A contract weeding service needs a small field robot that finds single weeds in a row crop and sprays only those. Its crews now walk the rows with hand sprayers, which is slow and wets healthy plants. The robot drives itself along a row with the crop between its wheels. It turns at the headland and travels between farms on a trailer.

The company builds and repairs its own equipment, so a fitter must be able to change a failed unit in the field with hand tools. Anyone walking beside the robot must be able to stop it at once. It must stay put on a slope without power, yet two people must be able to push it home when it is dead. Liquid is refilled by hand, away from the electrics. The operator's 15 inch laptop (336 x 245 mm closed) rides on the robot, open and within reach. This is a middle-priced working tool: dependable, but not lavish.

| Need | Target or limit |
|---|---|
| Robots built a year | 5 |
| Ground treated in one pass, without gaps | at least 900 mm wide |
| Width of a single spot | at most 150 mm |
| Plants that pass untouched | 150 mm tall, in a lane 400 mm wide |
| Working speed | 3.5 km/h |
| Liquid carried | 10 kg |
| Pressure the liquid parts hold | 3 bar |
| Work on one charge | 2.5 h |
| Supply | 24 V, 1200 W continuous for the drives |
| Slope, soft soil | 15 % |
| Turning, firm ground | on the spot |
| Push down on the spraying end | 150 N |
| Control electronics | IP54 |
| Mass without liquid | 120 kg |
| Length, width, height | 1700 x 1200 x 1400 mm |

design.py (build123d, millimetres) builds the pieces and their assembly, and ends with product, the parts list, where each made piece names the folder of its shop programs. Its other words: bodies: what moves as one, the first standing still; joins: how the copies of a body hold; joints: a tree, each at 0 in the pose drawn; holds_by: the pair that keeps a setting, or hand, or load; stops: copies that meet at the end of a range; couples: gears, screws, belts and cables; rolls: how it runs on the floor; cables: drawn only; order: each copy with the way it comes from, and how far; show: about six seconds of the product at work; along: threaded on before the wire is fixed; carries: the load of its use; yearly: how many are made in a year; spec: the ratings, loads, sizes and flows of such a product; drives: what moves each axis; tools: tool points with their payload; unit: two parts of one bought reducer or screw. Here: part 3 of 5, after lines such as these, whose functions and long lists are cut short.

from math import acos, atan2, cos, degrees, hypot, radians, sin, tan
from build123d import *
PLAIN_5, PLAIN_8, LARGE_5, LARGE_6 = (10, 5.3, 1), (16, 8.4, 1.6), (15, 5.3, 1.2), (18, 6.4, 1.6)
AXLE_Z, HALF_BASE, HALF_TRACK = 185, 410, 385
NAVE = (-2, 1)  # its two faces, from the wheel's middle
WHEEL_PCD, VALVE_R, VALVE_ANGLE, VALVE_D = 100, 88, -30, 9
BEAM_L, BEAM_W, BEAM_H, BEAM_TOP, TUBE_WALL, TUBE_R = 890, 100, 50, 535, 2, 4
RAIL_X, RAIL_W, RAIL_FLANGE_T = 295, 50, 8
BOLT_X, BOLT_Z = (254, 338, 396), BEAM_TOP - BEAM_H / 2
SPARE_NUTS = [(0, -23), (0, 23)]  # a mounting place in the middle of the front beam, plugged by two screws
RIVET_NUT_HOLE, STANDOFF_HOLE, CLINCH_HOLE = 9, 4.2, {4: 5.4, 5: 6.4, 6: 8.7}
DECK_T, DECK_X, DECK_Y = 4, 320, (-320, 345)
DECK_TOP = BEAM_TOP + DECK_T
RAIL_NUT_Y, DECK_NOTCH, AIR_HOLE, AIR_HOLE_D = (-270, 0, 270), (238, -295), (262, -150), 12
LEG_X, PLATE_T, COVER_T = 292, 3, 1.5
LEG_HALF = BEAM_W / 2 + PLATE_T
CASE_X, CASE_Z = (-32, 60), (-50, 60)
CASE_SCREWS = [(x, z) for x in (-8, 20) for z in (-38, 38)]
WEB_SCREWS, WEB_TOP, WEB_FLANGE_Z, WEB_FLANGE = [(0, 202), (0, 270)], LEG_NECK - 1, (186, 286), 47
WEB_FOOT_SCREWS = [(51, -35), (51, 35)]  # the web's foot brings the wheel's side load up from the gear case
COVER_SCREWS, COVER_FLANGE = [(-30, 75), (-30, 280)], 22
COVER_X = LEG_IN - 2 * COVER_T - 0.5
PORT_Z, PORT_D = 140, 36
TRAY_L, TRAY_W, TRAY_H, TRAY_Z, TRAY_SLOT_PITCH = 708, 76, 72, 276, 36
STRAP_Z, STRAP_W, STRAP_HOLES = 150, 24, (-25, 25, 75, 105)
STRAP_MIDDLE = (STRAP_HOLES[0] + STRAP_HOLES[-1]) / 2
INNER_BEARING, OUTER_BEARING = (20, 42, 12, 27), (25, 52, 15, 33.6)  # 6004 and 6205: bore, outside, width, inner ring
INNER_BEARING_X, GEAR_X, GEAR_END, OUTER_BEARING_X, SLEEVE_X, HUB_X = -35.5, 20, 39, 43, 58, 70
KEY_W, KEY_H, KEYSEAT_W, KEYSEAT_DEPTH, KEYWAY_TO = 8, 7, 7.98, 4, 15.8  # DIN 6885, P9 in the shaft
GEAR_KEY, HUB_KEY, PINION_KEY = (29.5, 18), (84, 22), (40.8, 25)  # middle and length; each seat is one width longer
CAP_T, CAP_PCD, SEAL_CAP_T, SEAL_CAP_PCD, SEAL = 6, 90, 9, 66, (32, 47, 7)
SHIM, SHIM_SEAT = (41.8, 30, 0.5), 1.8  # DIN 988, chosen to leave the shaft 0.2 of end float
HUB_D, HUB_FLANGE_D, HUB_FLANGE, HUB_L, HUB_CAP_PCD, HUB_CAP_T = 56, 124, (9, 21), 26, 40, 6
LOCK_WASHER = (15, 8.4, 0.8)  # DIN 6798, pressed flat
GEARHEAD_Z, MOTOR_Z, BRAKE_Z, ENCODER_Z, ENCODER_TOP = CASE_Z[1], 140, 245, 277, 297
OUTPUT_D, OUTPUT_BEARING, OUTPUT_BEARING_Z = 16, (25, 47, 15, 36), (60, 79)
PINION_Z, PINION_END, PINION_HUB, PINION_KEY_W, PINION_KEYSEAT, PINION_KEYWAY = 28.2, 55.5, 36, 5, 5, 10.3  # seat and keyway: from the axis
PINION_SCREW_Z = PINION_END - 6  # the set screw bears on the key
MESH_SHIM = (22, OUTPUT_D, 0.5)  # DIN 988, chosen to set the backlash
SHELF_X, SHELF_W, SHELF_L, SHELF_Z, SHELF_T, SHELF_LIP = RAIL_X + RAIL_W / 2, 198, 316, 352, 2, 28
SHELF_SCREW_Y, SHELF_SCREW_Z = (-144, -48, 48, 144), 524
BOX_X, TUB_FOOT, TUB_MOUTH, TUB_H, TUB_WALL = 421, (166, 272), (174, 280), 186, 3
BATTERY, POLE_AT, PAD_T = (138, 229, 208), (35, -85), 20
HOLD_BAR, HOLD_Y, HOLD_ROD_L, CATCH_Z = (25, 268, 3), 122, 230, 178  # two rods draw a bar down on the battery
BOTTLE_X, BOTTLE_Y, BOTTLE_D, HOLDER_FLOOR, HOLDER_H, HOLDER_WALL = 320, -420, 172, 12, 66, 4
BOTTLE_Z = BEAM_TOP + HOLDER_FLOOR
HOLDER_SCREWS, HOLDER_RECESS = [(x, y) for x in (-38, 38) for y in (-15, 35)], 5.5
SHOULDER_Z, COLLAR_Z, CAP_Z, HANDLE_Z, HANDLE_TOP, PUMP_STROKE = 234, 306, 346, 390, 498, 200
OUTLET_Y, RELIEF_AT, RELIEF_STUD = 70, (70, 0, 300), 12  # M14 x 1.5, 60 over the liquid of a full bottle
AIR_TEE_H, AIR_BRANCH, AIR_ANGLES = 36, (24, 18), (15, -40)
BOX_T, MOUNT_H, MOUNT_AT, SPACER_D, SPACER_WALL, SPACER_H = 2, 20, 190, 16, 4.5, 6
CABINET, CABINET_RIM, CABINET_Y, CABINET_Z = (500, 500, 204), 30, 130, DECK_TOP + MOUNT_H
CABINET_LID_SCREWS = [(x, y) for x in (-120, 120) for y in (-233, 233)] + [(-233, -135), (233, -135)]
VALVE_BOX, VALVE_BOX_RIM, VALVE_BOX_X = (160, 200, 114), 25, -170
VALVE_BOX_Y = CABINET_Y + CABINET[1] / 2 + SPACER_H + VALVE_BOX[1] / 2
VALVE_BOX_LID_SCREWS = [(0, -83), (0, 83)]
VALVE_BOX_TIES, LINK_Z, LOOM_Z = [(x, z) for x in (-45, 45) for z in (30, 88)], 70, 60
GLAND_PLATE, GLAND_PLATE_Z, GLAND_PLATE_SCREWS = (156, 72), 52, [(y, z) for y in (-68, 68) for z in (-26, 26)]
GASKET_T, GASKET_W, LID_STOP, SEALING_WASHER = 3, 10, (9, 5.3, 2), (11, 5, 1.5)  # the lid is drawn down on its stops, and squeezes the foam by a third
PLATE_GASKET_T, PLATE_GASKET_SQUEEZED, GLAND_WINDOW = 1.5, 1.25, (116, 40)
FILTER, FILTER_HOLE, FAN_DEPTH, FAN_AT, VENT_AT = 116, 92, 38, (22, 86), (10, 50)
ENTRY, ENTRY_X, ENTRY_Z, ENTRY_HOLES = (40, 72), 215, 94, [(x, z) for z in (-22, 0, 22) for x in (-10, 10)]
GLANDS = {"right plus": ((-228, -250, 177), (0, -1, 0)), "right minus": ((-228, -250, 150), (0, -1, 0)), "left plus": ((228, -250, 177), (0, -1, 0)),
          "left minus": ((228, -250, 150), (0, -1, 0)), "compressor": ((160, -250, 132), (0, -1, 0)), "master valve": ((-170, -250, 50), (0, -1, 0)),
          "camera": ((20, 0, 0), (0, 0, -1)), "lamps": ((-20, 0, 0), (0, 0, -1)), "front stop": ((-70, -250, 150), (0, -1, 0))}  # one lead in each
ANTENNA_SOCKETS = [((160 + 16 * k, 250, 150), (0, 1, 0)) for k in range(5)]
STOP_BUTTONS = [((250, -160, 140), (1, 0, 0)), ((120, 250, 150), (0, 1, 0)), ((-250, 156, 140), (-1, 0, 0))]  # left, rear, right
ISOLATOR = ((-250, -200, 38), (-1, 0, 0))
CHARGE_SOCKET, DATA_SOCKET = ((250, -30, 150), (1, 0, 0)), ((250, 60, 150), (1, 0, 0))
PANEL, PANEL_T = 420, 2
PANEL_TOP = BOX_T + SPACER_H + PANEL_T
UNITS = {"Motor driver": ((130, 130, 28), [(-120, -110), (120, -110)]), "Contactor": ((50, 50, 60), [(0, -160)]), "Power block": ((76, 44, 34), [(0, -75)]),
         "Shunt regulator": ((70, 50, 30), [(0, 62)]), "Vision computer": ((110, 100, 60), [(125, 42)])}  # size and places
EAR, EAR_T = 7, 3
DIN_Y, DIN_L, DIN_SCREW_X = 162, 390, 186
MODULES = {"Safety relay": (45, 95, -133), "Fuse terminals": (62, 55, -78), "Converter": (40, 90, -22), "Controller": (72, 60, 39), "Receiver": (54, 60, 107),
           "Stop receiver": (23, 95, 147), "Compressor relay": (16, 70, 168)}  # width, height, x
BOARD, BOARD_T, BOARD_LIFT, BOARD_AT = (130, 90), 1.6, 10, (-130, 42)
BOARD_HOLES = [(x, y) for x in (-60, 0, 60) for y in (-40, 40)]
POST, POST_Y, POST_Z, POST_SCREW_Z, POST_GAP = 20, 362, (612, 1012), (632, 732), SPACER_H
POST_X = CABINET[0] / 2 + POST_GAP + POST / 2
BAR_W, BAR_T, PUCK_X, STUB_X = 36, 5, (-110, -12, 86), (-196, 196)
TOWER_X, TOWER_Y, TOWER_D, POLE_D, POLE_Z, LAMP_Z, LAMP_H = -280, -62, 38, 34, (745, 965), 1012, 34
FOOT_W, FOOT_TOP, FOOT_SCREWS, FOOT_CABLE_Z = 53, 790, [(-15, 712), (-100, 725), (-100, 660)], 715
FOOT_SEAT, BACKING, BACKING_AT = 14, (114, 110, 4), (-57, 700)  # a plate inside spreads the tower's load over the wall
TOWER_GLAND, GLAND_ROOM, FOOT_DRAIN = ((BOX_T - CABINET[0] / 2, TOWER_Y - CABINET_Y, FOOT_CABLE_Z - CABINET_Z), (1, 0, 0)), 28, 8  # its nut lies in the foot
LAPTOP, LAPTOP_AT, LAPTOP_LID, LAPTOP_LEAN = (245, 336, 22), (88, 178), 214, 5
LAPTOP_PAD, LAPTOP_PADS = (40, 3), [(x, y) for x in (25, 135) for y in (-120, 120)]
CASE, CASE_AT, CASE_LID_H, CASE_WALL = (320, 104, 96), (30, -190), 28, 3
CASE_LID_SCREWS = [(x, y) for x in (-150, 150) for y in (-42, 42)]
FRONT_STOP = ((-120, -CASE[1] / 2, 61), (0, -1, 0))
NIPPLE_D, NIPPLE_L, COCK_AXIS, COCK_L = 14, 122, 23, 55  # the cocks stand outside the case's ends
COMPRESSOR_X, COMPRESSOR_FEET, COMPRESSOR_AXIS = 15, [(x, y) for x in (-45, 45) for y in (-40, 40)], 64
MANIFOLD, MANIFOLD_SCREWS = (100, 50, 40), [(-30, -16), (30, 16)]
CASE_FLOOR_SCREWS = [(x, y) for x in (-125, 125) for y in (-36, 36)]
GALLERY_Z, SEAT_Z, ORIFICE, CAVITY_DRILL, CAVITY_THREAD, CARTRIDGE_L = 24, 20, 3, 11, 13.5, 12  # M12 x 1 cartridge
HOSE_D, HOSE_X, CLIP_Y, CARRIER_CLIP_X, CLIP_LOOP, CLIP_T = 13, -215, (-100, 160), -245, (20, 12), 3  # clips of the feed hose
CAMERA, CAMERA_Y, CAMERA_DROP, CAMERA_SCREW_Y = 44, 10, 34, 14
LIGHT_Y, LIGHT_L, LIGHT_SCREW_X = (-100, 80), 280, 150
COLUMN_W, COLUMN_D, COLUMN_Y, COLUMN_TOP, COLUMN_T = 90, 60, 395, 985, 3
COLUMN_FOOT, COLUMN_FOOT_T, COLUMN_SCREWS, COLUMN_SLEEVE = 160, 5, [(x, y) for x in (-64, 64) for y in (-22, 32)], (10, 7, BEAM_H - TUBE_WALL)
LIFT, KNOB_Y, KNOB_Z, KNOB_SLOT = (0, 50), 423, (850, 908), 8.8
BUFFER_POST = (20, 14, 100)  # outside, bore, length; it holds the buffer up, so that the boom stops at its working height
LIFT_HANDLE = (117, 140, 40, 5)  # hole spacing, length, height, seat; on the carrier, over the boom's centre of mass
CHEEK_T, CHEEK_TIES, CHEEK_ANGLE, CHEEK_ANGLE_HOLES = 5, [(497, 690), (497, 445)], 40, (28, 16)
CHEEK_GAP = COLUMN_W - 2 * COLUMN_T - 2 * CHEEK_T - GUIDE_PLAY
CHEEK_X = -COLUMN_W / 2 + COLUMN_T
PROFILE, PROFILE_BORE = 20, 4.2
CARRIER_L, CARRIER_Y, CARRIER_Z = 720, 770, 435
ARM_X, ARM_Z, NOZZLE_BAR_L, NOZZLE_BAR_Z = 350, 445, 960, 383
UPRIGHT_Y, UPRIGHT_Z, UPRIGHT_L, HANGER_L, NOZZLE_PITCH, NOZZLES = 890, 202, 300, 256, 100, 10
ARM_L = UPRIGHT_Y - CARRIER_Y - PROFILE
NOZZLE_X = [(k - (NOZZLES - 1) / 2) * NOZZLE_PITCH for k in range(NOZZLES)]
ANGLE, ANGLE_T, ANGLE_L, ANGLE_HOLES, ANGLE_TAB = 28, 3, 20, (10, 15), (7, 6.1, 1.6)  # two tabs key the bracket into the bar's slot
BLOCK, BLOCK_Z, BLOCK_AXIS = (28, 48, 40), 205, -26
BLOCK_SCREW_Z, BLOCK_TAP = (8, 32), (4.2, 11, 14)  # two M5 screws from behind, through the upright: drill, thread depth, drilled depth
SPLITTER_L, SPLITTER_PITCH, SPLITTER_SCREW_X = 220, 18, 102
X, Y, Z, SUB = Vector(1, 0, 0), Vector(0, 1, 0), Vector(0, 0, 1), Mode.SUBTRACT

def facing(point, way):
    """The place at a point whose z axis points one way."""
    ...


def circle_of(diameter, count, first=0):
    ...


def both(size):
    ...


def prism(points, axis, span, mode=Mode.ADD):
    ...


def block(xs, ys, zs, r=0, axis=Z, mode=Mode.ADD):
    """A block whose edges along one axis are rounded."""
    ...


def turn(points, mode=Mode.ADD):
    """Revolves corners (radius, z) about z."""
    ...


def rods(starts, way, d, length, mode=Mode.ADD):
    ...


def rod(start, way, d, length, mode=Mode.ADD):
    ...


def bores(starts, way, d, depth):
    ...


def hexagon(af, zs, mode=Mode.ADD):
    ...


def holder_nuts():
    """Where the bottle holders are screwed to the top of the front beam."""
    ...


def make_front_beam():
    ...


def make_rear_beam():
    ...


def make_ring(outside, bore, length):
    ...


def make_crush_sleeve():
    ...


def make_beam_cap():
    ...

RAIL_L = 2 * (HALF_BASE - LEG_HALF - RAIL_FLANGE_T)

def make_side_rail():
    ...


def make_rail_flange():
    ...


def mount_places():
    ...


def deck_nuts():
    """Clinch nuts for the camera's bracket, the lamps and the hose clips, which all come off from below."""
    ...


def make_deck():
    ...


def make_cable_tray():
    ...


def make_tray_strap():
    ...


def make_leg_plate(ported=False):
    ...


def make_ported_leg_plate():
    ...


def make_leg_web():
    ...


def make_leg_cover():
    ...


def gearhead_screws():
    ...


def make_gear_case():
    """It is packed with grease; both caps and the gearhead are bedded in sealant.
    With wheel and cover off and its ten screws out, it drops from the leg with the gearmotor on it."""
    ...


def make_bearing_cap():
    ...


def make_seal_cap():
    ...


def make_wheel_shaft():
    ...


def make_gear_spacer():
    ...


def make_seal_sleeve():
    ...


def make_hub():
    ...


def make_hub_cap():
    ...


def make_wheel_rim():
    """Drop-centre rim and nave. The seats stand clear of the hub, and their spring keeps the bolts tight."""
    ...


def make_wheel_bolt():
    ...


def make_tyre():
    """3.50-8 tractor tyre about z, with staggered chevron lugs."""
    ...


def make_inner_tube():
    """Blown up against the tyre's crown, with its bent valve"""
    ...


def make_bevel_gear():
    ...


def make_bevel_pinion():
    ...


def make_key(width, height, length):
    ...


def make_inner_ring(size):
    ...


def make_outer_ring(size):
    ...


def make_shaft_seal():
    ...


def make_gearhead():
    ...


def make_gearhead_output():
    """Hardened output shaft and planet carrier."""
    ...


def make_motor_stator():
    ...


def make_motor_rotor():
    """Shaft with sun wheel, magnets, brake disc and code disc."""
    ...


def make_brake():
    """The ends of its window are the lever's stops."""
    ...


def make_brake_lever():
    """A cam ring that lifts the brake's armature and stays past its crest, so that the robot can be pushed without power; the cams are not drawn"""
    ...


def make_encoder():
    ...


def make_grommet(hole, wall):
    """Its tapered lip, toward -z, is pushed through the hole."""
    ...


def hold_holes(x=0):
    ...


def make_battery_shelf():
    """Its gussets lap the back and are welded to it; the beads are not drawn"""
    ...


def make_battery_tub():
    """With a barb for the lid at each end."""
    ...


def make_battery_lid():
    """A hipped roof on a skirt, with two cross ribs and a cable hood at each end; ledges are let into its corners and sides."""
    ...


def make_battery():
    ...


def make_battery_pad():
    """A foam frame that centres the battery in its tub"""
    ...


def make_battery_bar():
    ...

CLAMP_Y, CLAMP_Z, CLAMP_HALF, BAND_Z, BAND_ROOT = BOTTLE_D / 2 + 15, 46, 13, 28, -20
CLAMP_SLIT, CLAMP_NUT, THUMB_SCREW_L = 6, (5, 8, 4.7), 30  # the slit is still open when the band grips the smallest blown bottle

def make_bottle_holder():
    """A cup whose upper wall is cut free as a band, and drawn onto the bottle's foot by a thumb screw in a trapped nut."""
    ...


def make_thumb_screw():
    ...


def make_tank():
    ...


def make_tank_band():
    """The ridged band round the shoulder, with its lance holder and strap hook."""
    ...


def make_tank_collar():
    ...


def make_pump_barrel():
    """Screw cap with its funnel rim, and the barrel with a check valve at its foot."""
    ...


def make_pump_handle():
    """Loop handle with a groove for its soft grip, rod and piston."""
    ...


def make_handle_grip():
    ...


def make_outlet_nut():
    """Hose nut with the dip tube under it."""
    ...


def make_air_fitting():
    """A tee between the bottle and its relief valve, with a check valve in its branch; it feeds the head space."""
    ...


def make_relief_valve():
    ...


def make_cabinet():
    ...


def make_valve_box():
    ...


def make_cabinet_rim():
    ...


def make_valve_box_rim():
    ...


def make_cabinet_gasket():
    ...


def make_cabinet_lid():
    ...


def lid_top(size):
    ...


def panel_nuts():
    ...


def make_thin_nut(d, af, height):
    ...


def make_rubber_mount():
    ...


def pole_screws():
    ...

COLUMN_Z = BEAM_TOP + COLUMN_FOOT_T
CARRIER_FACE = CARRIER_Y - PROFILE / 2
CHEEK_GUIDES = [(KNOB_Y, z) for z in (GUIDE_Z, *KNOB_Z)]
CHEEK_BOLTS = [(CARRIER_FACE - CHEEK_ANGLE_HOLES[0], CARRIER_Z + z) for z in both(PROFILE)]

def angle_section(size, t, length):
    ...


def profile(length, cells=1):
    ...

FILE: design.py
def make_carrier():
    with BuildPart() as carrier:
        profile(CARRIER_L, 2)
        bores([(-PROFILE / 2, ARM_Z - CARRIER_Z, CARRIER_L / 2 + x) for x in both(2 * ARM_X)], X, 5.5, PROFILE)
    return carrier.part


ARM_THREAD = 14


def make_boom_arm():
    with BuildPart() as arm:
        profile(ARM_L)
        bores([(0, 0, 0), (0, 0, ARM_L - ARM_THREAD)], Z, 5, ARM_THREAD)
    return arm.part


def make_nozzle_bar():
    with BuildPart() as bar:
        profile(NOZZLE_BAR_L)
    return bar.part


def block_holes():
    """Where the screws of a nozzle block pass through its upright."""
    return [(0, -PROFILE / 2, BLOCK_Z - UPRIGHT_Z + z) for z in BLOCK_SCREW_Z]


def make_upright():
    with BuildPart() as upright:
        profile(UPRIGHT_L)
        bores(block_holes(), Y, 5.5, PROFILE)
    return upright.part


def make_hanger():
    """The short upright by which the boom hangs on an arm."""
    with BuildPart() as hanger:
        profile(HANGER_L)
        bores([*block_holes(), (0, -PROFILE / 2, ARM_Z - UPRIGHT_Z)], Y, 5.5, PROFILE)
    return hanger.part


def make_angle_bracket():
    with BuildPart() as bracket:
        angle_section(ANGLE, ANGLE_T, ANGLE_L)
        for s in (-1, 1):
            prism([(0, 0), (ANGLE, 0), (ANGLE, ANGLE_T), (ANGLE_T, ANGLE), (0, ANGLE)], Z, sorted((s * ANGLE_L / 2, s * (ANGLE_L / 2 - 2))))
        for x in (0, ANGLE - ANGLE_TAB[0]):
            block((x, x + ANGLE_TAB[0]), (-ANGLE_TAB[2], 0), both(ANGLE_TAB[1]))
        bores([(0, ANGLE_HOLES[0], 0)], X, 5.5, ANGLE_T)
        bores([(ANGLE_HOLES[1], 0, 0)], Y, 5.5, ANGLE_T)
    return bracket.part


def make_slot_nut():
    """z = 0 is the profile's face; it slides along y."""
    side = [(2.9, -0.6), (2.9, -1.8), (5, -1.8), (5, -3.4), (3.3, -5.2)]
    with BuildPart() as nut:
        prism(side + [(-x, z) for x, z in side[::-1]], Y, both(11))
        bores([(0, 0, 0)], -Z, 5, 6)
    return nut.part


def splitter_sockets():
    return [(k - (NOZZLES - 1) / 2) * SPLITTER_PITCH for k in range(NOZZLES)]


def make_valve_splitter():
    with BuildPart() as splitter:
        block(both(SPLITTER_L), (0, 5), (-12, 12), 4, Y)
        block(both(SPLITTER_L - 32), (0, 22), (-14, 14), 3, Y)
        rods([(x, 13, -14) for x in splitter_sockets()], -Z, 10, 14)
        rod((-70, 11, 14), Z, 16, 12)
        bores([(x, 0, 0) for x in both(2 * SPLITTER_SCREW_X)], Y, 5.5, 5)
    return splitter.part


# ======== Standard fasteners; every screw without a lock nut is set with thread locker, but those that are opened in use

HEADS = {"ISO4762": {3: (5.5, 3), 4: (7, 4), 5: (8.5, 5), 6: (10, 6), 8: (13, 8)}, "ISO7380": {4: (7.6, 2.2), 5: (9.5, 2.75), 6: (10.5, 3.3), 8: (14, 4.4)},
         "ISO4017": {6: (10, 4), 8: (13, 5.3)}}
LOCK_NUTS, CLINCH_NUTS = {5: (8, 4.7, 6.2), 6: (10, 5.2, 7), 8: (13, 6.8, 9.2)}, {4: (7.9, 2), 5: (8.7, 2), 6: (11, 4)}


def make_screw(standard, d, length):
    head, high = HEADS[standard][d]
    with BuildPart() as screw:
        shank = [(0, -length), (d / 2 - 0.5, -length), (d / 2, 0.5 - length), (d / 2, 0)]
        if standard == "ISO4017":
            turn(shank + [(0, 0)])
            hexagon(head, (0, high))
        else:
            crown = [(head / 2, high - 0.4), (head / 2 - 0.4, high)] if standard == "ISO4762" else [(head / 2, 0.15 * high), (0.4 * head, 0.62 * high), (0.23 * head, high)]
            turn(shank + [(head / 2, 0), *crown, (0, high)])
            hexagon(0.8 * d if standard == "ISO4762" else 0.6 * d, (0.45 * high, high), SUB)
    return screw.part


def make_set_screw(d, length):
    with BuildPart() as screw:
        turn([(0, -length), (d / 2 - 0.6, -length), (d / 2, 0.6 - length), (d / 2, 0), (0, 0)])
        hexagon(d / 2, (-2.3, 0), SUB)
    return screw.part


def make_threaded_rod(d, length):
    with BuildPart() as stud:
        turn([(0, -length), (d / 2 - 0.6, -length), (d / 2, 0.6 - length), (d / 2, 0), (0, 0)])
    return stud.part


def make_lock_nut(d):
    af, high, total = LOCK_NUTS[d]
    with BuildPart() as nut:
        hexagon(af, (0, high))
        turn([(0, high), (0.47 * af, high), (0.4 * af, total), (0, total)])
        bores([(0, 0, 0)], Z, d, total)
    return nut.part


def make_clinch_nut(d):
    shank, (body, high) = CLINCH_HOLE[d], CLINCH_NUTS[d]
    with BuildPart() as nut:
        turn([(d / 2, -0.9), (shank / 2, -0.9), (shank / 2, 0), (body / 2, 0), (body / 2, high), (d / 2, high)])
    return nut.part


def make_rivet_nut():
    """M6, with a reduced head that sets flush."""
    with BuildPart() as nut:
        turn([(3, 0), (RIVET_NUT_HOLE / 2, 0), (RIVET_NUT_HOLE / 2, -12), (3, -12)])
    return nut.part


# ======== Where each copy stands

SIDES = (-1, 1)
CORNERS = [(sx, sy) for sy in SIDES for sx in SIDES]
CORNER_NAMES = ["front right", "front left", "rear right", "rear left"]
AXLE = Rot(0, 90, 0)
WHEEL_X = HALF_TRACK - LEG_X
CAB, VBOX = Pos(0, CABINET_Y, CABINET_Z), Pos(VALVE_BOX_X, VALVE_BOX_Y, CABINET_Z)
CASE_PLACE = Pos(*CASE_AT, DECK_TOP)
MANIFOLD_PLACE = CASE_PLACE * Pos(0, 0, CASE_WALL)
COMPRESSOR = CASE_PLACE * Pos(COMPRESSOR_X, 0, CASE[2] + CASE_LID_H)
REGULATOR = COMPRESSOR * Pos(225, -16, COMPRESSOR_AXIS + 22)
BOTTLES = [Pos(s * BOTTLE_X, BOTTLE_Y, BOTTLE_Z) for s in SIDES]
TUBS = [Pos(s * BOX_X, 0, SHELF_Z + SHELF_T) for s in SIDES]
BOARDS = [CAB * Pos(*BOARD_AT, PANEL_TOP - PANEL_T), VBOX * Rot(0, 0, 90)]
BLOCKS = [Pos(x, UPRIGHT_Y - PROFILE / 2, BLOCK_Z) for x in NOZZLE_X]
SPLITTER = Pos(0, CARRIER_Y + PROFILE / 2, CARRIER_Z - PROFILE / 2)
CHEEK_FACES = (CHEEK_X + CHEEK_T, CHEEK_X + CHEEK_T + CHEEK_GAP)
BAR_Z = POST_Z[1] + BAR_T


def lying(point, way, x_way):
    """Like facing, with the x axis given too."""
    return Plane(Vector(point), x_dir=Vector(x_way), z_dir=Vector(way)).location


def outward(side):
    return Rot(0, 0, 90 - 90 * side)


def leg(sx, sy):
    return Pos(sx * LEG_X, sy * HALF_BASE, AXLE_Z) * outward(sx)


def on_legs(places):
    """The same places on all four legs; a function is given the sign of the leg's y that faces the robot's middle."""
    return [leg(sx, sy) * p for sx, sy in CORNERS for p in (places(-sx * sy) if callable(places) else places)]


def on_axle(x, *points):
    return on_legs([AXLE * Pos(u, v, x) for u, v in points or [(0, 0)]])


def on_cheeks(points, out=0):
    return [facing((x + s * out, y, z), X * s) for s, x in zip(SIDES, CHEEK_FACES) for y, z in points]


def in_wall(box, places):
    return [box * facing(point, way) for point, way in places]


def behind(places, depth=BOX_T):
    """The place on the other side of the wall, facing the other way."""
    return [p * Pos(0, 0, -depth) * Rot(180, 0, 0) for p in places]


def raised(places, height):
    return [p * Pos(0, 0, height) for p in places]


MOTORS = on_legs([Pos()])
MOUNTS = [Pos(x, y, DECK_TOP) for x, y in mount_places()]
GLAND_PLACES = in_wall(CAB, [TOWER_GLAND, *GLANDS.values()]) + in_wall(VBOX, [((0, VALVE_BOX[1] / 2, LOOM_Z), Y)])
POST_TIES = [facing((s * CABINET[0] / 2, POST_Y, z), X * s) for s in SIDES for z in POST_SCREW_Z]
BOX_TIES = in_wall(CAB, [((VALVE_BOX_X + x, CABINET[1] / 2, z), Y) for x, z in VALVE_BOX_TIES])
FOOT_TIES = [facing((-CABINET[0] / 2, y, z), -X) for y, z in FOOT_SCREWS]
GLAND_PLATE_TIES = in_wall(VBOX, [((-VALVE_BOX[0] / 2, y, GLAND_PLATE_Z + z), -X) for y, z in GLAND_PLATE_SCREWS])
RIM_TIES = [box * Pos(x, y, size[2] + BOX_T) for box, size, screws in ((CAB, CABINET, CABINET_LID_SCREWS), (VBOX, VALVE_BOX, VALVE_BOX_LID_SCREWS)) for x, y in screws]
STRAP_TIES = lambda holes: on_legs(lambda inward: [facing((COVER_X, inward * y, STRAP_Z), -X) for y in holes])
WEB_TIES = on_legs(lambda inward: [facing((x, s * LEG_HALF, z), Y * s) for s in (-inward, inward) for x, z in WEB_SCREWS])
DECK_TIES = [Pos(s * RAIL_X, y, BEAM_TOP) for s in SIDES for y in RAIL_NUT_Y]
SHELF_TIES = [facing((s * SHELF_X, y, SHELF_SCREW_Z), X * s) for s in SIDES for y in SHELF_SCREW_Y]
HOLD_TIES = [p * Pos(*point) for p in TUBS for point in hold_holes()]
HOLD_TOP = TUB_WALL + BATTERY[2] + HOLD_BAR[2]
LEG_TIES = on_legs(lambda inward: [facing((x - LEG_X, inward * (LEG_HALF + RAIL_FLANGE_T * (x < BOLT_X[2])), BOLT_Z - AXLE_Z), Y * inward) for x in BOLT_X])
LEG_BOLTS = lambda xs: on_legs(lambda inward: [facing((x - LEG_X, -inward * LEG_HALF, BOLT_Z - AXLE_Z), Y * -inward) for x in xs])
HOLDER_TIES = [Pos(x, y - HALF_BASE, BEAM_TOP) for x, y in holder_nuts()]
SPARE_TIES = [Pos(x, y - HALF_BASE, BEAM_TOP) for x, y in SPARE_NUTS]
COLUMN_TIES = [Pos(x, y + HALF_BASE, BEAM_TOP) for x, y in COLUMN_SCREWS]
UNDER_DECK = [lying((x, y, BEAM_TOP), -Z, X) for x, y in deck_nuts()]
PANEL_TIES = [CAB * Pos(x, y, PANEL_TOP) for x, y in panel_nuts()]
CASE_TIES = [MANIFOLD_PLACE * Pos(x, y, 0) for x, y in CASE_FLOOR_SCREWS]
CASE_LID_TIES = [CASE_PLACE * Pos(x, y, CASE[2]) for x, y in CASE_LID_SCREWS]
NIPPLES = [MANIFOLD_PLACE * lying((s * MANIFOLD[0] / 2, 0, GALLERY_Z), X * s, -Y) for s in SIDES]
COMPRESSOR_TIES = behind([COMPRESSOR * Pos(x, y, 0) for x, y in COMPRESSOR_FEET], 4)
MANIFOLD_TIES = [MANIFOLD_PLACE * Pos(x, y, MANIFOLD[2]) for x, y in MANIFOLD_SCREWS]
CLAMP_TIES = [p * facing((-CLAMP_HALF, CLAMP_Y, CLAMP_Z - HOLDER_FLOOR), -X) for p in BOTTLES]
ANTENNAS = [Pos(x, POST_Y, BAR_Z) for x in PUCK_X + STUB_X]
ANGLES = [Pos(x, UPRIGHT_Y - PROFILE / 2, NOZZLE_BAR_Z) * Rot(0, 180 * (x > 0), 0) * Pos(PROFILE / 2, 0, 0) for x in NOZZLE_X]
UPRIGHT_TIES = [p * lying((0, ANGLE_HOLES[0], 0), X, Y) for p in ANGLES]
BAR_TIES = [p * lying((ANGLE_HOLES[1], 0, 0), Y, Z) for p in ANGLES]
BLOCK_TIES = [p * facing((0, PROFILE, z), Y) for p in BLOCKS for z in BLOCK_SCREW_Z]
CARRIER_TIES = [lying((x + s * (CHEEK_T + CHEEK_ANGLE_HOLES[1]), CARRIER_FACE, CARRIER_Z + z), -Y, Z) for s, x in zip(SIDES, CHEEK_FACES) for z in both(PROFILE)]
CARRIER_CLIP = lying((CARRIER_CLIP_X, CARRIER_FACE, CARRIER_Z + PROFILE / 2), -Y, -Z)
ARM_TIES = [facing((s * ARM_X, y + way * PROFILE / 2, ARM_Z), Y * way) for y, way in ((CARRIER_Y, -1), (UPRIGHT_Y, 1)) for s in SIDES]
SPLITTER_TIES = [SPLITTER * lying((x, 0, 0), Y, Z) for x in both(2 * SPLITTER_SCREW_X)]
HANDLE_TIES = [lying((x, CARRIER_Y, CARRIER_Z + PROFILE), Z, Y) for x in both(LIFT_HANDLE[0])]
INLETS = [p * lying((0, -BLOCK[1], GALLERY_Z), -Y, X) for p in BLOCKS]
CAVITIES = [p * Pos(0, BLOCK_AXIS, BLOCK[2]) for p in BLOCKS] + [MANIFOLD_PLACE * Pos(0, 0, MANIFOLD[2])]
STANDOFFS = [p * Pos(x, y, 0) for p in BOARDS for x, y in BOARD_HOLES]
LAPTOP_PLACE = Pos(*LAPTOP_AT, CABINET_Z + lid_top(CABINET))
GLAND_PLATE_SEAT = VBOX * lying((-VALVE_BOX[0] / 2, 0, GLAND_PLATE_Z), -X, Y)
HANDLES = [p * Rot(0, 0, angle) for p, angle in zip(BOTTLES, (0, 20))]
AIR_TEES = [p * Pos(*RELIEF_AT) * Rot(0, 0, angle) for p, angle in zip(BOTTLES, AIR_ANGLES)]

AT = {
    "Front beam": [Pos(0, -HALF_BASE, BEAM_TOP)],
    "Rear beam": [Pos(0, HALF_BASE, BEAM_TOP)],
    "Crush sleeve": [facing((s * x, sy * HALF_BASE - BEAM_W / 2, BOLT_Z), Y) for sy in SIDES for s in SIDES for x in BOLT_X],
    "Beam cap": [lying((sx * BEAM_L / 2, sy * HALF_BASE, BOLT_Z), X * sx, Z) for sx, sy in CORNERS],
    "Side rail": [Pos(s * RAIL_X, 0, BEAM_TOP) * outward(s) for s in SIDES],
    "Rail flange": [lying((sx * sum(BOLT_X[:2]) / 2, sy * RAIL_L / 2, BOLT_Z), Y * sy, X) for sx in SIDES for sy in SIDES],
    "Beam rivet nut": HOLDER_TIES + SPARE_TIES,
    "Beam screw": SPARE_TIES,
    "Rail rivet nut": DECK_TIES[:3] + SHELF_TIES[:4] + DECK_TIES[3:] + SHELF_TIES[4:],
    "Leg bolt": LEG_BOLTS(BOLT_X[2:]),
    "Rail bolt": LEG_BOLTS(BOLT_X[:2]),
    "Leg washer": LEG_TIES,
    "Leg nut": raised(LEG_TIES, PLAIN_8[2]),
    "Deck": [Pos(0, 0, BEAM_TOP)],
    "Deck screw": raised(DECK_TIES, DECK_T),
    "Deck clinch nut": behind(UNDER_DECK, DECK_T),
    "Cable tray": [Pos(s * (LEG_X + COVER_X + TRAY_W / 2), 0, TRAY_Z) * outward(s) for s in SIDES],
    "Tray strap": on_legs(lambda inward: [lying((COVER_X, inward * STRAP_MIDDLE, STRAP_Z), -X, Y * inward)]),
    "Strap screw": raised(STRAP_TIES(STRAP_HOLES), PLATE_T),
    "Cover clinch nut": behind(STRAP_TIES(STRAP_HOLES[:2]), COVER_T),
    "Tray clinch nut": [behind(STRAP_TIES(STRAP_HOLES[2:]), COVER_T)[k] for k in (0, 1, 4, 5, 2, 3, 6, 7)],
    "Leg plate": on_legs(lambda inward: [Pos(0, -inward * (LEG_HALF - PLATE_T / 2), 0) * Rot(90, 0, 0)]),
    "Ported leg plate": on_legs(lambda inward: [Pos(0, inward * (LEG_HALF - PLATE_T / 2), 0) * Rot(90, 0, 0)]),
    "Leg grommet": on_legs(lambda inward: [facing((0, inward * BEAM_W / 2, PORT_Z), Y * inward)]),
    "Plate clinch nut": on_legs(lambda inward: [facing((x, s * BEAM_W / 2, z), Y * -s) for s in (-inward, inward) for x, z in COVER_SCREWS]),
    "Leg web": on_legs([Pos()]),
    "Web foot screw": on_legs([Pos(x, y, CASE_Z[1] + PLATE_T) for x, y in WEB_FOOT_SCREWS]),
    "Web screw": WEB_TIES,
    "Web clinch nut": behind(WEB_TIES, 2 * PLATE_T),
    "Leg cover": on_legs([Pos()]),
    "Cover screw": on_legs([facing((x, s * (LEG_HALF + COVER_T), z), Y * s) for s in SIDES for x, z in COVER_SCREWS]),
    "Gear case": on_legs([Pos()]),
    "Case screw": on_legs(lambda inward: [facing((x, s * LEG_HALF, z), Y * s) for s in (-inward, inward) for x, z in CASE_SCREWS]),
    "Bearing cap": on_axle(CASE_X[0] - CAP_T),
    "Bearing shim": on_axle(CASE_X[0] - CAP_T + SHIM_SEAT),
    "Bearing cap screw": behind(on_axle(CASE_X[0], *circle_of(CAP_PCD, 4, 45)), CAP_T),
    "Seal cap": on_axle(CASE_X[1]),
    "Seal cap screw": on_axle(CASE_X[1] + SEAL_CAP_T, *circle_of(SEAL_CAP_PCD, 4, 45)),
    "Shaft seal": on_axle(CASE_X[1] + SEAL_CAP_T - SEAL[2]),
    "Wheel shaft": on_axle(0),
    "Gear key": on_axle(GEAR_KEY[0], (OUTER_BEARING[0] / 2 - KEYSEAT_DEPTH, 0)),
    "Hub key": on_axle(HUB_KEY[0], (OUTER_BEARING[0] / 2 - KEYSEAT_DEPTH, 0)),
    "Bevel gear": on_axle(0),
    "Gear spacer": on_axle(GEAR_END),
    "Seal sleeve": on_axle(SLEEVE_X),
    "Inboard inner ring": on_axle(INNER_BEARING_X),
    "Inboard outer ring": on_axle(INNER_BEARING_X),
    "Outboard inner ring": on_axle(OUTER_BEARING_X),
    "Outboard outer ring": on_axle(OUTER_BEARING_X),
    "Hub": on_axle(HUB_X),
    "Hub cap": on_axle(HUB_X + HUB_L),
    "Hub cap screw": on_axle(HUB_X + HUB_L + HUB_CAP_T, *circle_of(HUB_CAP_PCD, 6, 30)),
    "Lock washer": on_axle(HUB_X + HUB_L + HUB_CAP_T),

    "Shaft screw": on_axle(HUB_X + HUB_L + HUB_CAP_T + LOCK_WASHER[2]),
    "Wheel rim": on_axle(WHEEL_X),
    "Tyre": [Pos(sx * HALF_TRACK, sy * HALF_BASE, AXLE_Z) * AXLE for sx, sy in CORNERS],
    "Inner tube": on_axle(WHEEL_X),
    "Wheel bolt": on_axle(WHEEL_X + NAVE[1], *circle_of(WHEEL_PCD, 4)),
    **{name: MOTORS for name in ("Gearhead", "Gearhead output", "Motor stator", "Motor rotor", "Brake", "Brake lever", "Encoder", "Bevel pinion")},
    **{name: on_legs([Pos(0, 0, z) for z in OUTPUT_BEARING_Z]) for name in ("Output cone", "Output cup")},
    "Mesh shim": raised(MOTORS, PINION_END),
    "Pinion key": [p * Pos(PINION_KEYSEAT, 0, PINION_KEY[0]) for p in MOTORS],
    "Pinion set screw": [p * facing((PINION_HUB / 2, 0, PINION_SCREW_Z), X) for p in MOTORS],
    "Gearhead screw": on_legs([Pos(x, y, GEARHEAD_Z + 8) for x, y in gearhead_screws()]),
    "Battery shelf": [Pos(s * SHELF_X, 0, SHELF_Z) * outward(s) for s in SIDES],
    "Shelf washer": raised(SHELF_TIES, SHELF_T),
    "Shelf screw": raised(SHELF_TIES, SHELF_T + LARGE_6[2]),
    "Shelf clinch nut": behind(HOLD_TIES, SHELF_T),
    "Battery rod": raised(HOLD_TIES, HOLD_TOP + 9),
    "Battery bar": raised(TUBS, HOLD_TOP - HOLD_BAR[2]),
    "Battery nut": raised(HOLD_TIES, HOLD_TOP),
    **{name: TUBS for name in ("Battery tub", "Battery lid")},
    **{name: raised(TUBS, TUB_WALL) for name in ("Battery", "Battery pad")},
    "Bottle holder": raised(BOTTLES, -HOLDER_FLOOR),
    "Holder washer": raised(HOLDER_TIES, HOLDER_FLOOR - HOLDER_RECESS),
    "Holder screw": raised(HOLDER_TIES, HOLDER_FLOOR - HOLDER_RECESS + LARGE_6[2]),
    "Clamp washer": CLAMP_TIES,
    "Clamp screw": raised(CLAMP_TIES, PLAIN_5[2]),
    "Clamp nut": [p * lying((CLAMP_HALF - 5, CLAMP_Y, CLAMP_Z - HOLDER_FLOOR), X, Y) for p in BOTTLES],
    "Right tank": BOTTLES[:1],
    "Left tank": BOTTLES[1:],
    "Tank band": raised(BOTTLES, SHOULDER_Z - 38),
    "Tank collar": raised(BOTTLES, COLLAR_Z + 4),
    "Pump barrel": BOTTLES,
    "Pump handle": HANDLES,
    "Handle grip": HANDLES,
    "Outlet nut": [p * Pos(0, OUTLET_Y, CAP_Z) for p in BOTTLES],
    "Relief valve": raised(AIR_TEES, AIR_TEE_H),
    "Air fitting": AIR_TEES,
    "Rubber mount": MOUNTS,
    "Mount screw": behind(MOUNTS, DECK_T),
    "Cabinet": [CAB],
    "Cabinet rim": [CAB * Pos(0, 0, CABINET[2])],
    "Cabinet gasket": [CAB * Pos(0, 0, CABINET[2] + BOX_T)],
    "Cabinet lid": [CAB * Pos(0, 0, lid_top(CABINET)) * Rot(180, 0, 0)],
    "Valve box": [VBOX],
    "Valve box rim": [VBOX * Pos(0, 0, VALVE_BOX[2])],
    "Valve box gasket": [VBOX * Pos(0, 0, VALVE_BOX[2] + BOX_T)],
    "Valve box lid": [VBOX * Pos(0, 0, lid_top(VALVE_BOX)) * Rot(180, 0, 0)],
    "Rim clinch nut": behind(RIM_TIES),
    "Lid stop": RIM_TIES,
    "Sealing washer": raised(RIM_TIES, LID_STOP[2] + BOX_T),
    "Lid screw": raised(RIM_TIES, LID_STOP[2] + BOX_T + SEALING_WASHER[2]),
    "Box spacer": BOX_TIES,
    "Box washer": behind(BOX_TIES) + raised(BOX_TIES, SPACER_H + BOX_T),
    "Box screw": behind(BOX_TIES, BOX_T + LARGE_6[2]),
    "Box nut": raised(BOX_TIES, SPACER_H + BOX_T + LARGE_6[2]),
    "Wall bush": [CAB * facing((VALVE_BOX_X, CABINET[1] / 2 + SPACER_H + BOX_T, LINK_Z), -Y)],
    "Deck grommet": [Pos(*AIR_HOLE, BEAM_TOP)],
    "Gland plate gasket": [GLAND_PLATE_SEAT],
    "Gland plate": raised([GLAND_PLATE_SEAT], PLATE_GASKET_SQUEEZED),
    "Gland plate screw": raised(GLAND_PLATE_TIES, PLATE_GASKET_SQUEEZED + BOX_T),
    "Gland plate nut": behind(GLAND_PLATE_TIES),
    "Gland": GLAND_PLACES,
    "Gland nut": behind(GLAND_PLACES),
    "Entry plate": [CAB * lying((x, -CABINET[1] / 2, ENTRY_Z), -Y, X) for x in both(2 * ENTRY_X)],
    "Filter fan": [CAB * lying((-CABINET[0] / 2, *FAN_AT), -X, -Y)],
    "Outlet filter": [CAB * Pos(*VENT_AT, lid_top(CABINET)) * Rot(0, 0, 90)],
    "Stop button": in_wall(CAB, STOP_BUTTONS) + in_wall(CASE_PLACE, [FRONT_STOP]),
    "Stop contact block": behind(in_wall(CAB, STOP_BUTTONS)) + behind(in_wall(CASE_PLACE, [FRONT_STOP]), CASE_WALL),
    "Isolator knob": in_wall(CAB, [ISOLATOR]),
    "Isolator": behind(in_wall(CAB, [ISOLATOR])),
    "Charge socket": in_wall(CAB, [CHARGE_SOCKET]),
    "Charge socket nut": behind(in_wall(CAB, [CHARGE_SOCKET])),
    "Data socket": in_wall(CAB, [DATA_SOCKET]),
    "Data socket nut": behind(in_wall(CAB, [DATA_SOCKET])),
    "Antenna socket": in_wall(CAB, ANTENNA_SOCKETS),
    "Antenna socket nut": behind(in_wall(CAB, ANTENNA_SOCKETS)),
    "Plate spacer": raised(MOUNTS, MOUNT_H + BOX_T),
    "Mounting plate": [CAB * Pos(0, 0, PANEL_TOP - PANEL_T)],
    "Plate screw": raised(MOUNTS, MOUNT_H + PANEL_TOP),
    **{name: [CAB * Pos(x, y, PANEL_TOP) for x, y in places] for name, (_, places) in UNITS.items()},
    "Panel clinch nut": behind(PANEL_TIES, PANEL_T),
    "Unit screw": raised(PANEL_TIES[:-2], EAR_T),
    "DIN rail": [CAB * Pos(0, DIN_Y, PANEL_TOP)],
    "Rail screw": raised(PANEL_TIES[-2:], 1),
    **{name: [CAB * Pos(x, DIN_Y, PANEL_TOP)] for name, (_, _, x) in MODULES.items()},
    "Standoff": STANDOFFS,
    "Output board": raised(BOARDS, BOARD_LIFT),
    "Board screw": raised(STANDOFFS, BOARD_LIFT + BOARD_T),
    "Mast post": [Pos(s * POST_X, POST_Y, POST_Z[0]) for s in SIDES],
    "Post spacer": POST_TIES,
    "Post washer": behind(POST_TIES),
    "Post screw": behind(POST_TIES, BOX_T + LARGE_6[2]),
    "Antenna bar": [Pos(0, POST_Y, POST_Z[1])],
    "Bar screw": [Pos(s * POST_X, POST_Y, BAR_Z) for s in SIDES],
    "Puck antenna": ANTENNAS[:3],
    "Stub antenna": ANTENNAS[3:],
    "Antenna nut": behind(ANTENNAS, BAR_T),
    "Tower foot": [Pos(-CABINET[0] / 2, TOWER_Y, FOOT_TOP)],
    "Tower backing": [lying((BOX_T - CABINET[0] / 2, *BACKING_AT), X, Y)],
    "Foot washer": raised(FOOT_TIES, FOOT_SEAT),
    "Foot screw": raised(FOOT_TIES, FOOT_SEAT + PLAIN_5[2]),
    "Foot nut": behind(FOOT_TIES, BOX_T + BACKING[2]),
    "Tower pole": [Pos(TOWER_X, TOWER_Y, POLE_Z[0])],
    "Pole screw": [facing((-CABINET[0] / 2 - FOOT_W, TOWER_Y, POLE_Z[0] + pole_screws()[0]), -X)],
    "Tower set screw": [facing((TOWER_X + POLE_D / 2 + 1.9, TOWER_Y, POLE_Z[0] + pole_screws()[1]), X)],
    "Tower base": [Pos(TOWER_X, TOWER_Y, POLE_Z[1])],
    **{name: [Pos(TOWER_X, TOWER_Y, LAMP_Z + k * LAMP_H)] for k, name in enumerate(("Green lamp", "Amber lamp", "Red lamp", "Tower cap"))},
    "Laptop pad": [LAPTOP_PLACE * Pos(x, y, 0) for x, y in LAPTOP_PADS],
    "Laptop": raised([LAPTOP_PLACE], LAPTOP_PAD[1]),
    "Manifold case": [CASE_PLACE],
    "Case floor washer": CASE_TIES,
    "Case floor screw": raised(CASE_TIES, LARGE_5[2]),
    "Case floor nut": behind(CASE_TIES, CASE_WALL + DECK_T),
    "Manifold case lid": [CASE_PLACE * Pos(0, 0, CASE[2])],
    "Case insert": CASE_LID_TIES,
    "Case lid washer": raised(CASE_LID_TIES, 10),
    "Case lid screw": raised(CASE_LID_TIES, 10 + PLAIN_5[2]),
    "Manifold": [MANIFOLD_PLACE],
    "Manifold screw": MANIFOLD_TIES,
    "Manifold nut": behind(MANIFOLD_TIES, MANIFOLD[2] + CASE_WALL + DECK_T),
    "Inlet nipple": NIPPLES,
    "Inlet cock": raised(NIPPLES, NIPPLE_L),
    **{name: [COMPRESSOR] for name in ("Compressor", "Compressor handle", "Air pipe", "Pressure switch")},
    "Air regulator": [REGULATOR],
    "Safety valve": [COMPRESSOR * Pos(140, -16, COMPRESSOR_AXIS + 12)],
    "Compressor washer": COMPRESSOR_TIES,
    "Compressor screw": raised(COMPRESSOR_TIES, LARGE_5[2]),
    "Camera bracket": [Pos(0, CAMERA_Y, BEAM_TOP) * Rot(180, 0, 0)],
    "Camera": [Pos(0, CAMERA_Y, BEAM_TOP - CAMERA_DROP) * Rot(0, 180, 0)],
    "Camera screw": [facing((s * (CAMERA / 2 + BOX_T), CAMERA_Y, BEAM_TOP - CAMERA_DROP), X * s) for s in SIDES],
    "Work lamp": [Pos(0, y, BEAM_TOP) * Rot(180, 0, 0) for y in LIGHT_Y],
    "Hose clip": UNDER_DECK[-2:] + [CARRIER_CLIP],
    "Under-deck screw": raised(UNDER_DECK[:2], BOX_T) + raised(UNDER_DECK[2:], CLIP_T),
    "Column foot": [Pos(0, HALF_BASE, BEAM_TOP)],
    "Column backing": [Pos(0, HALF_BASE, BEAM_TOP - BEAM_H - COLUMN_FOOT_T)],
    "Boom column": [Pos(0, COLUMN_Y, COLUMN_Z)],
    "Buffer post": [Pos(0, KNOB_Y, COLUMN_Z)],
    "Boom buffer": [facing((0, KNOB_Y, COLUMN_Z + BUFFER_POST[2]), -Z)],
    "Column sleeve": raised(COLUMN_TIES, -COLUMN_SLEEVE[2]),
    "Column bolt": raised(COLUMN_TIES, COLUMN_FOOT_T),
    "Column nut": behind(COLUMN_TIES, BEAM_H + COLUMN_FOOT_T),
    "Cheek": [Pos(x, CARRIER_FACE, CARRIER_Z) for x in (CHEEK_X, CHEEK_FACES[1])],
    "Cheek angle": [lying((x + s * CHEEK_T, CARRIER_FACE, CARRIER_Z), Z * -s, X * s) for s, x in zip(SIDES, CHEEK_FACES)],
    "Cheek angle screw": on_cheeks(CHEEK_BOLTS, 2 * CHEEK_T),
    "Cheek angle nut": behind(on_cheeks(CHEEK_BOLTS), 0),
    "Cheek spacer": [facing((CHEEK_FACES[0], y, z), X) for y, z in CHEEK_TIES + CHEEK_GUIDES],
    "Cheek screw": on_cheeks(CHEEK_TIES, CHEEK_T),
    "Guide screw": [on_cheeks(CHEEK_GUIDES, CHEEK_T)[k] for k in (0, 3, 4, 5)],
    "Clamp knob": on_cheeks(CHEEK_GUIDES, CHEEK_T + COLUMN_T)[1:3],
    "Carrier": [lying((-CARRIER_L / 2, CARRIER_Y, CARRIER_Z), X, Y)],
    "Carrier screw": raised(CARRIER_TIES, CHEEK_T) + raised(SPLITTER_TIES, 5) + raised(HANDLE_TIES, LIFT_HANDLE[3]),
    "Clip screw": raised([CARRIER_CLIP], CLIP_T),
    "Carrier slot nut": CARRIER_TIES + SPLITTER_TIES + HANDLE_TIES + [CARRIER_CLIP],
    "Lift handle": [Pos(0, CARRIER_Y, CARRIER_Z + PROFILE)],
    "Valve splitter": [SPLITTER],
    "Boom arm": [lying((s * ARM_X, CARRIER_Y + PROFILE / 2, ARM_Z), Y, X) for s in SIDES],
    "Arm washer": ARM_TIES,
    "Arm screw": raised(ARM_TIES, LARGE_5[2]),
    "Nozzle bar": [lying((-NOZZLE_BAR_L / 2, UPRIGHT_Y - PROFILE, NOZZLE_BAR_Z), X, Y)],
    "Upright": [Pos(x, UPRIGHT_Y, UPRIGHT_Z) for x in NOZZLE_X if abs(x) != ARM_X],
    "Hanger": [Pos(s * ARM_X, UPRIGHT_Y, UPRIGHT_Z) for s in SIDES],
    "Angle bracket": ANGLES,
    "Upright screw": raised(UPRIGHT_TIES, ANGLE_T),
    "Nozzle bar screw": raised(BAR_TIES, ANGLE_T),
    "Upright slot nut": UPRIGHT_TIES,
    "Bar slot nut": BAR_TIES,
    "Nozzle block": BLOCKS,
    "Block washer": BLOCK_TIES,
    "Block screw": raised(BLOCK_TIES, LARGE_5[2]),
    **{name: CAVITIES[:-1] for name in ("Nozzle valve", "Nozzle plunger")},
    **{name: CAVITIES[-1:] for name in ("Master valve", "Master plunger")},
    **{name: CAVITIES for name in ("Valve ring", "Plunger tip")},
    "Nozzle": [p * facing((0, BLOCK_AXIS, 0), -Z) for p in BLOCKS],
    "Feed tee": INLETS[:1],
    "Hose tee": INLETS[1:-1],
    "Hose elbow": [INLETS[-1] * Rot(0, 0, 180), MANIFOLD_PLACE * lying((0, 0, 0), -Z, -X)],
}

SCREWS = {
    "Leg bolt": ("ISO4017", 8, 120), "Rail bolt": ("ISO4017", 8, 130), "Beam screw": ("ISO7380", 6, 10), "Deck screw": ("ISO7380", 6, 16),
    "Strap screw": ("ISO7380", 5, 8), "Web screw": ("ISO7380", 5, 8), "Web foot screw": ("ISO7380", 6, 12), "Cover screw": ("ISO7380", 4, 8), "Case screw": ("ISO7380", 6, 12),
    "Bearing cap screw": ("ISO7380", 4, 12), "Seal cap screw": ("ISO4762", 5, 16), "Hub cap screw": ("ISO4762", 5, 12), "Shaft screw": ("ISO7380", 8, 20),
    "Gearhead screw": ("ISO4762", 5, 16), "Shelf screw": ("ISO7380", 6, 16), "Holder screw": ("ISO7380", 6, 20), "Mount screw": ("ISO7380", 6, 10),
    "Lid screw": ("ISO7380", 5, 12), "Box screw": ("ISO7380", 6, 25), "Gland plate screw": ("ISO7380", 4, 8), "Plate screw": ("ISO7380", 6, 16), "Unit screw": ("ISO4762", 4, 8),
    "Rail screw": ("ISO7380", 4, 6), "Board screw": ("ISO4762", 3, 6), "Post screw": ("ISO7380", 6, 25), "Bar screw": ("ISO7380", 6, 16), "Foot screw": ("ISO4762", 5, 30),
    "Pole screw": ("ISO7380", 5, 12), "Case lid screw": ("ISO4762", 5, 20), "Case floor screw": ("ISO7380", 5, 16), "Manifold screw": ("ISO4762", 5, 55),
    "Compressor screw": ("ISO7380", 5, 12), "Camera screw": ("ISO4762", 5, 10), "Under-deck screw": ("ISO7380", 5, 10), "Column bolt": ("ISO4017", 6, 70),
    "Cheek screw": ("ISO7380", 8, 20), "Cheek angle screw": ("ISO7380", 6, 20), "Guide screw": ("ISO4762", 8, 20), "Carrier screw": ("ISO7380", 5, 10), "Clip screw": ("ISO7380", 5, 8),
    "Arm screw": ("ISO7380", 5, 30), "Upright screw": ("ISO7380", 5, 8), "Nozzle bar screw": ("ISO7380", 5, 8), "Block screw": ("ISO7380", 5, 30),
}
NUTS = {5: ("Foot nut", "Manifold nut", "Case floor nut"), 6: ("Box nut", "Battery nut", "Column nut", "Cheek angle nut"), 8: ("Leg nut",)}
CLINCHED = {4: ("Plate clinch nut", "Panel clinch nut", "Gland plate nut"), 5: ("Cover clinch nut", "Tray clinch nut", "Web clinch nut", "Rim clinch nut", "Deck clinch nut"), 6: ("Shelf clinch nut",)}


def placed(name, piece):
    return [place * piece for place in AT[name]]


if __name__ == "__main__":
    assembly = Compound(children=[
        *placed("Front beam", make_front_beam()),  # Front beam
        *placed("Rear beam", make_rear_beam()),  # Rear beam
        *placed("Crush sleeve", make_crush_sleeve()),  # Crush sleeve
        *placed("Beam cap", make_beam_cap()),  # Beam cap
        *placed("Side rail", make_side_rail()),  # Side rail
        *placed("Rail flange", make_rail_flange()),  # Rail flange
        *placed("Beam rivet nut", make_rivet_nut()),  # Beam rivet nut
        *placed("Beam screw", make_screw(*SCREWS["Beam screw"])),  # Beam screw
        *placed("Rail rivet nut", make_rivet_nut()),  # Rail rivet nut
        *placed("Leg bolt", make_screw(*SCREWS["Leg bolt"])),  # Leg bolt
        *placed("Rail bolt", make_screw(*SCREWS["Rail bolt"])),  # Rail bolt
        *placed("Leg washer", make_ring(*PLAIN_8)),  # Leg washer
        *placed("Leg nut", make_lock_nut(8)),  # Leg nut
        *placed("Deck", make_deck()),  # Deck
        *placed("Deck screw", make_screw(*SCREWS["Deck screw"])),  # Deck screw
        *placed("Deck clinch nut", make_clinch_nut(5)),  # Deck clinch nut
        *placed("Cable tray", make_cable_tray()),  # Cable tray
        *placed("Tray strap", make_tray_strap()),  # Tray strap
        *placed("Strap screw", make_screw(*SCREWS["Strap screw"])),  # Strap screw
        *placed("Cover clinch nut", make_clinch_nut(5)),  # Cover clinch nut
        *placed("Tray clinch nut", make_clinch_nut(5)),  # Tray clinch nut
        *placed("Leg plate", make_leg_plate()),  # Leg plate
        *placed("Ported leg plate", make_ported_leg_plate()),  # Ported leg plate
        *placed("Leg grommet", make_grommet(PORT_D, PLATE_T)),  # Leg grommet
        *placed("Plate clinch nut", make_clinch_nut(4)),  # Plate clinch nut
        *placed("Leg web", make_leg_web()),  # Leg web
        *placed("Web foot screw", make_screw(*SCREWS["Web foot screw"])),  # Web foot screw
        *placed("Web screw", make_screw(*SCREWS["Web screw"])),  # Web screw
        *placed("Web clinch nut", make_clinch_nut(5)),  # Web clinch nut
        *placed("Leg cover", make_leg_cover()),  # Leg cover
        *placed("Cover screw", make_screw(*SCREWS["Cover screw"])),  # Cover screw
        *placed("Gear case", make_gear_case()),  # Gear case
        *placed("Case screw", make_screw(*SCREWS["Case screw"])),  # Case screw
        *placed("Bearing cap", make_bearing_cap()),  # Bearing cap
        *placed("Bearing shim", make_ring(*SHIM)),  # Bearing shim
        *placed("Bearing cap screw", make_screw(*SCREWS["Bearing cap screw"])),  # Bearing cap screw
        *placed("Seal cap", make_seal_cap()),  # Seal cap
        *placed("Seal cap screw", make_screw(*SCREWS["Seal cap screw"])),  # Seal cap screw
        *placed("Shaft seal", make_shaft_seal()),  # Shaft seal
        *placed("Wheel shaft", make_wheel_shaft()),  # Wheel shaft
        *placed("Gear key", make_key(KEY_W, KEY_H, GEAR_KEY[1])),  # Gear key
        *placed("Hub key", make_key(KEY_W, KEY_H, HUB_KEY[1])),  # Hub key
        *placed("Bevel gear", make_bevel_gear()),  # Bevel gear
        *placed("Gear spacer", make_gear_spacer()),  # Gear spacer
        *placed("Seal sleeve", make_seal_sleeve()),  # Seal sleeve
        *placed("Inboard inner ring", make_inner_ring(INNER_BEARING)),  # Inboard inner ring
        *placed("Inboard outer ring", make_outer_ring(INNER_BEARING)),  # Inboard outer ring
        *placed("Outboard inner ring", make_inner_ring(OUTER_BEARING)),  # Outboard inner ring
        *placed("Outboard outer ring", make_outer_ring(OUTER_BEARING)),  # Outboard outer ring
        *placed("Hub", make_hub()),  # Hub
        *placed("Hub cap", make_hub_cap()),  # Hub cap
        *placed("Hub cap screw", make_screw(*SCREWS["Hub cap screw"])),  # Hub cap screw
        *placed("Lock washer", make_ring(*LOCK_WASHER)),  # Lock washer
        *placed("Shaft screw", make_screw(*SCREWS["Shaft screw"])),  # Shaft screw
        *placed("Wheel rim", make_wheel_rim()),  # Wheel rim
        *placed("Tyre", make_tyre()),  # Tyre
        *placed("Inner tube", make_inner_tube()),  # Inner tube
        *placed("Wheel bolt", make_wheel_bolt()),  # Wheel bolt
        *placed("Gearhead", make_gearhead()),  # Gearhead
        *placed("Gearhead output", make_gearhead_output()),  # Gearhead output
        *placed("Output cone", make_inner_ring(OUTPUT_BEARING)),  # Output cone
        *placed("Output cup", make_outer_ring(OUTPUT_BEARING)),  # Output cup
        *placed("Motor stator", make_motor_stator()),  # Motor stator
        *placed("Motor rotor", make_motor_rotor()),  # Motor rotor
        *placed("Brake", make_brake()),  # Brake
        *placed("Brake lever", make_brake_lever()),  # Brake lever
        *placed("Encoder", make_encoder()),  # Encoder
        *placed("Bevel pinion", make_bevel_pinion()),  # Bevel pinion
        *placed("Mesh shim", make_ring(*MESH_SHIM)),  # Mesh shim
        *placed("Pinion key", make_key(PINION_KEY_W, PINION_KEY_W, PINION_KEY[1])),  # Pinion key
        *placed("Pinion set screw", make_set_screw(5, 8)),  # Pinion set screw
        *placed("Gearhead screw", make_screw(*SCREWS["Gearhead screw"])),  # Gearhead screw
        *placed("Battery shelf", make_battery_shelf()),  # Battery shelf
        *placed("Shelf washer", make_ring(*LARGE_6)),  # Shelf washer
        *placed("Shelf screw", make_screw(*SCREWS["Shelf screw"])),  # Shelf screw
        *placed("Shelf clinch nut", make_clinch_nut(6)),  # Shelf clinch nut
        *placed("Battery rod", make_threaded_rod(6, HOLD_ROD_L)),  # Battery rod
        *placed("Battery bar", make_battery_bar()),  # Battery bar
        *placed("Battery nut", make_lock_nut(6)),  # Battery nut
        *placed("Battery tub", make_battery_tub()),  # Battery tub
        *placed("Battery lid", make_battery_lid()),  # Battery lid
        *placed("Battery", make_battery()),  # Battery
        *placed("Battery pad", make_battery_pad()),  # Battery pad
        *placed("Bottle holder", make_bottle_holder()),  # Bottle holder
        *placed("Holder washer", make_ring(*LARGE_6)),  # Holder washer
        *placed("Holder screw", make_screw(*SCREWS["Holder screw"])),  # Holder screw
        *placed("Clamp washer", make_ring(*PLAIN_5)),  # Clamp washer
        *placed("Clamp screw", make_thumb_screw()),  # Clamp screw
        *placed("Clamp nut", make_thin_nut(*CLAMP_NUT)),  # Clamp nut
        *placed("Right tank", make_tank()),  # Right tank
        *placed("Left tank", make_tank()),  # Left tank
        *placed("Tank band", make_tank_band()),  # Tank band
        *placed("Tank collar", make_tank_collar()),  # Tank collar
        *placed("Pump barrel", make_pump_barrel()),  # Pump barrel
        *placed("Pump handle", make_pump_handle()),  # Pump handle
        *placed("Handle grip", make_handle_grip()),  # Handle grip
        *placed("Outlet nut", make_outlet_nut()),  # Outlet nut
        *placed("Relief valve", make_relief_valve()),  # Relief valve
        *placed("Air fitting", make_air_fitting()),  # Air fitting
        *placed("Rubber mount", make_rubber_mount()),  # Rubber mount
        *placed("Mount screw", make_screw(*SCREWS["Mount screw"])),  # Mount screw
        *placed("Cabinet", make_cabinet()),  # Cabinet
        *placed("Cabinet rim", make_cabinet_rim()),  # Cabinet rim
        *placed("Cabinet gasket", make_cabinet_gasket()),  # Cabinet gasket
        *placed("Cabinet lid", make_cabinet_lid()),  # Cabinet lid
        *placed("Valve box", make_valve_box()),  # Valve box
        *placed("Valve box rim", make_valve_box_rim()),  # Valve box rim
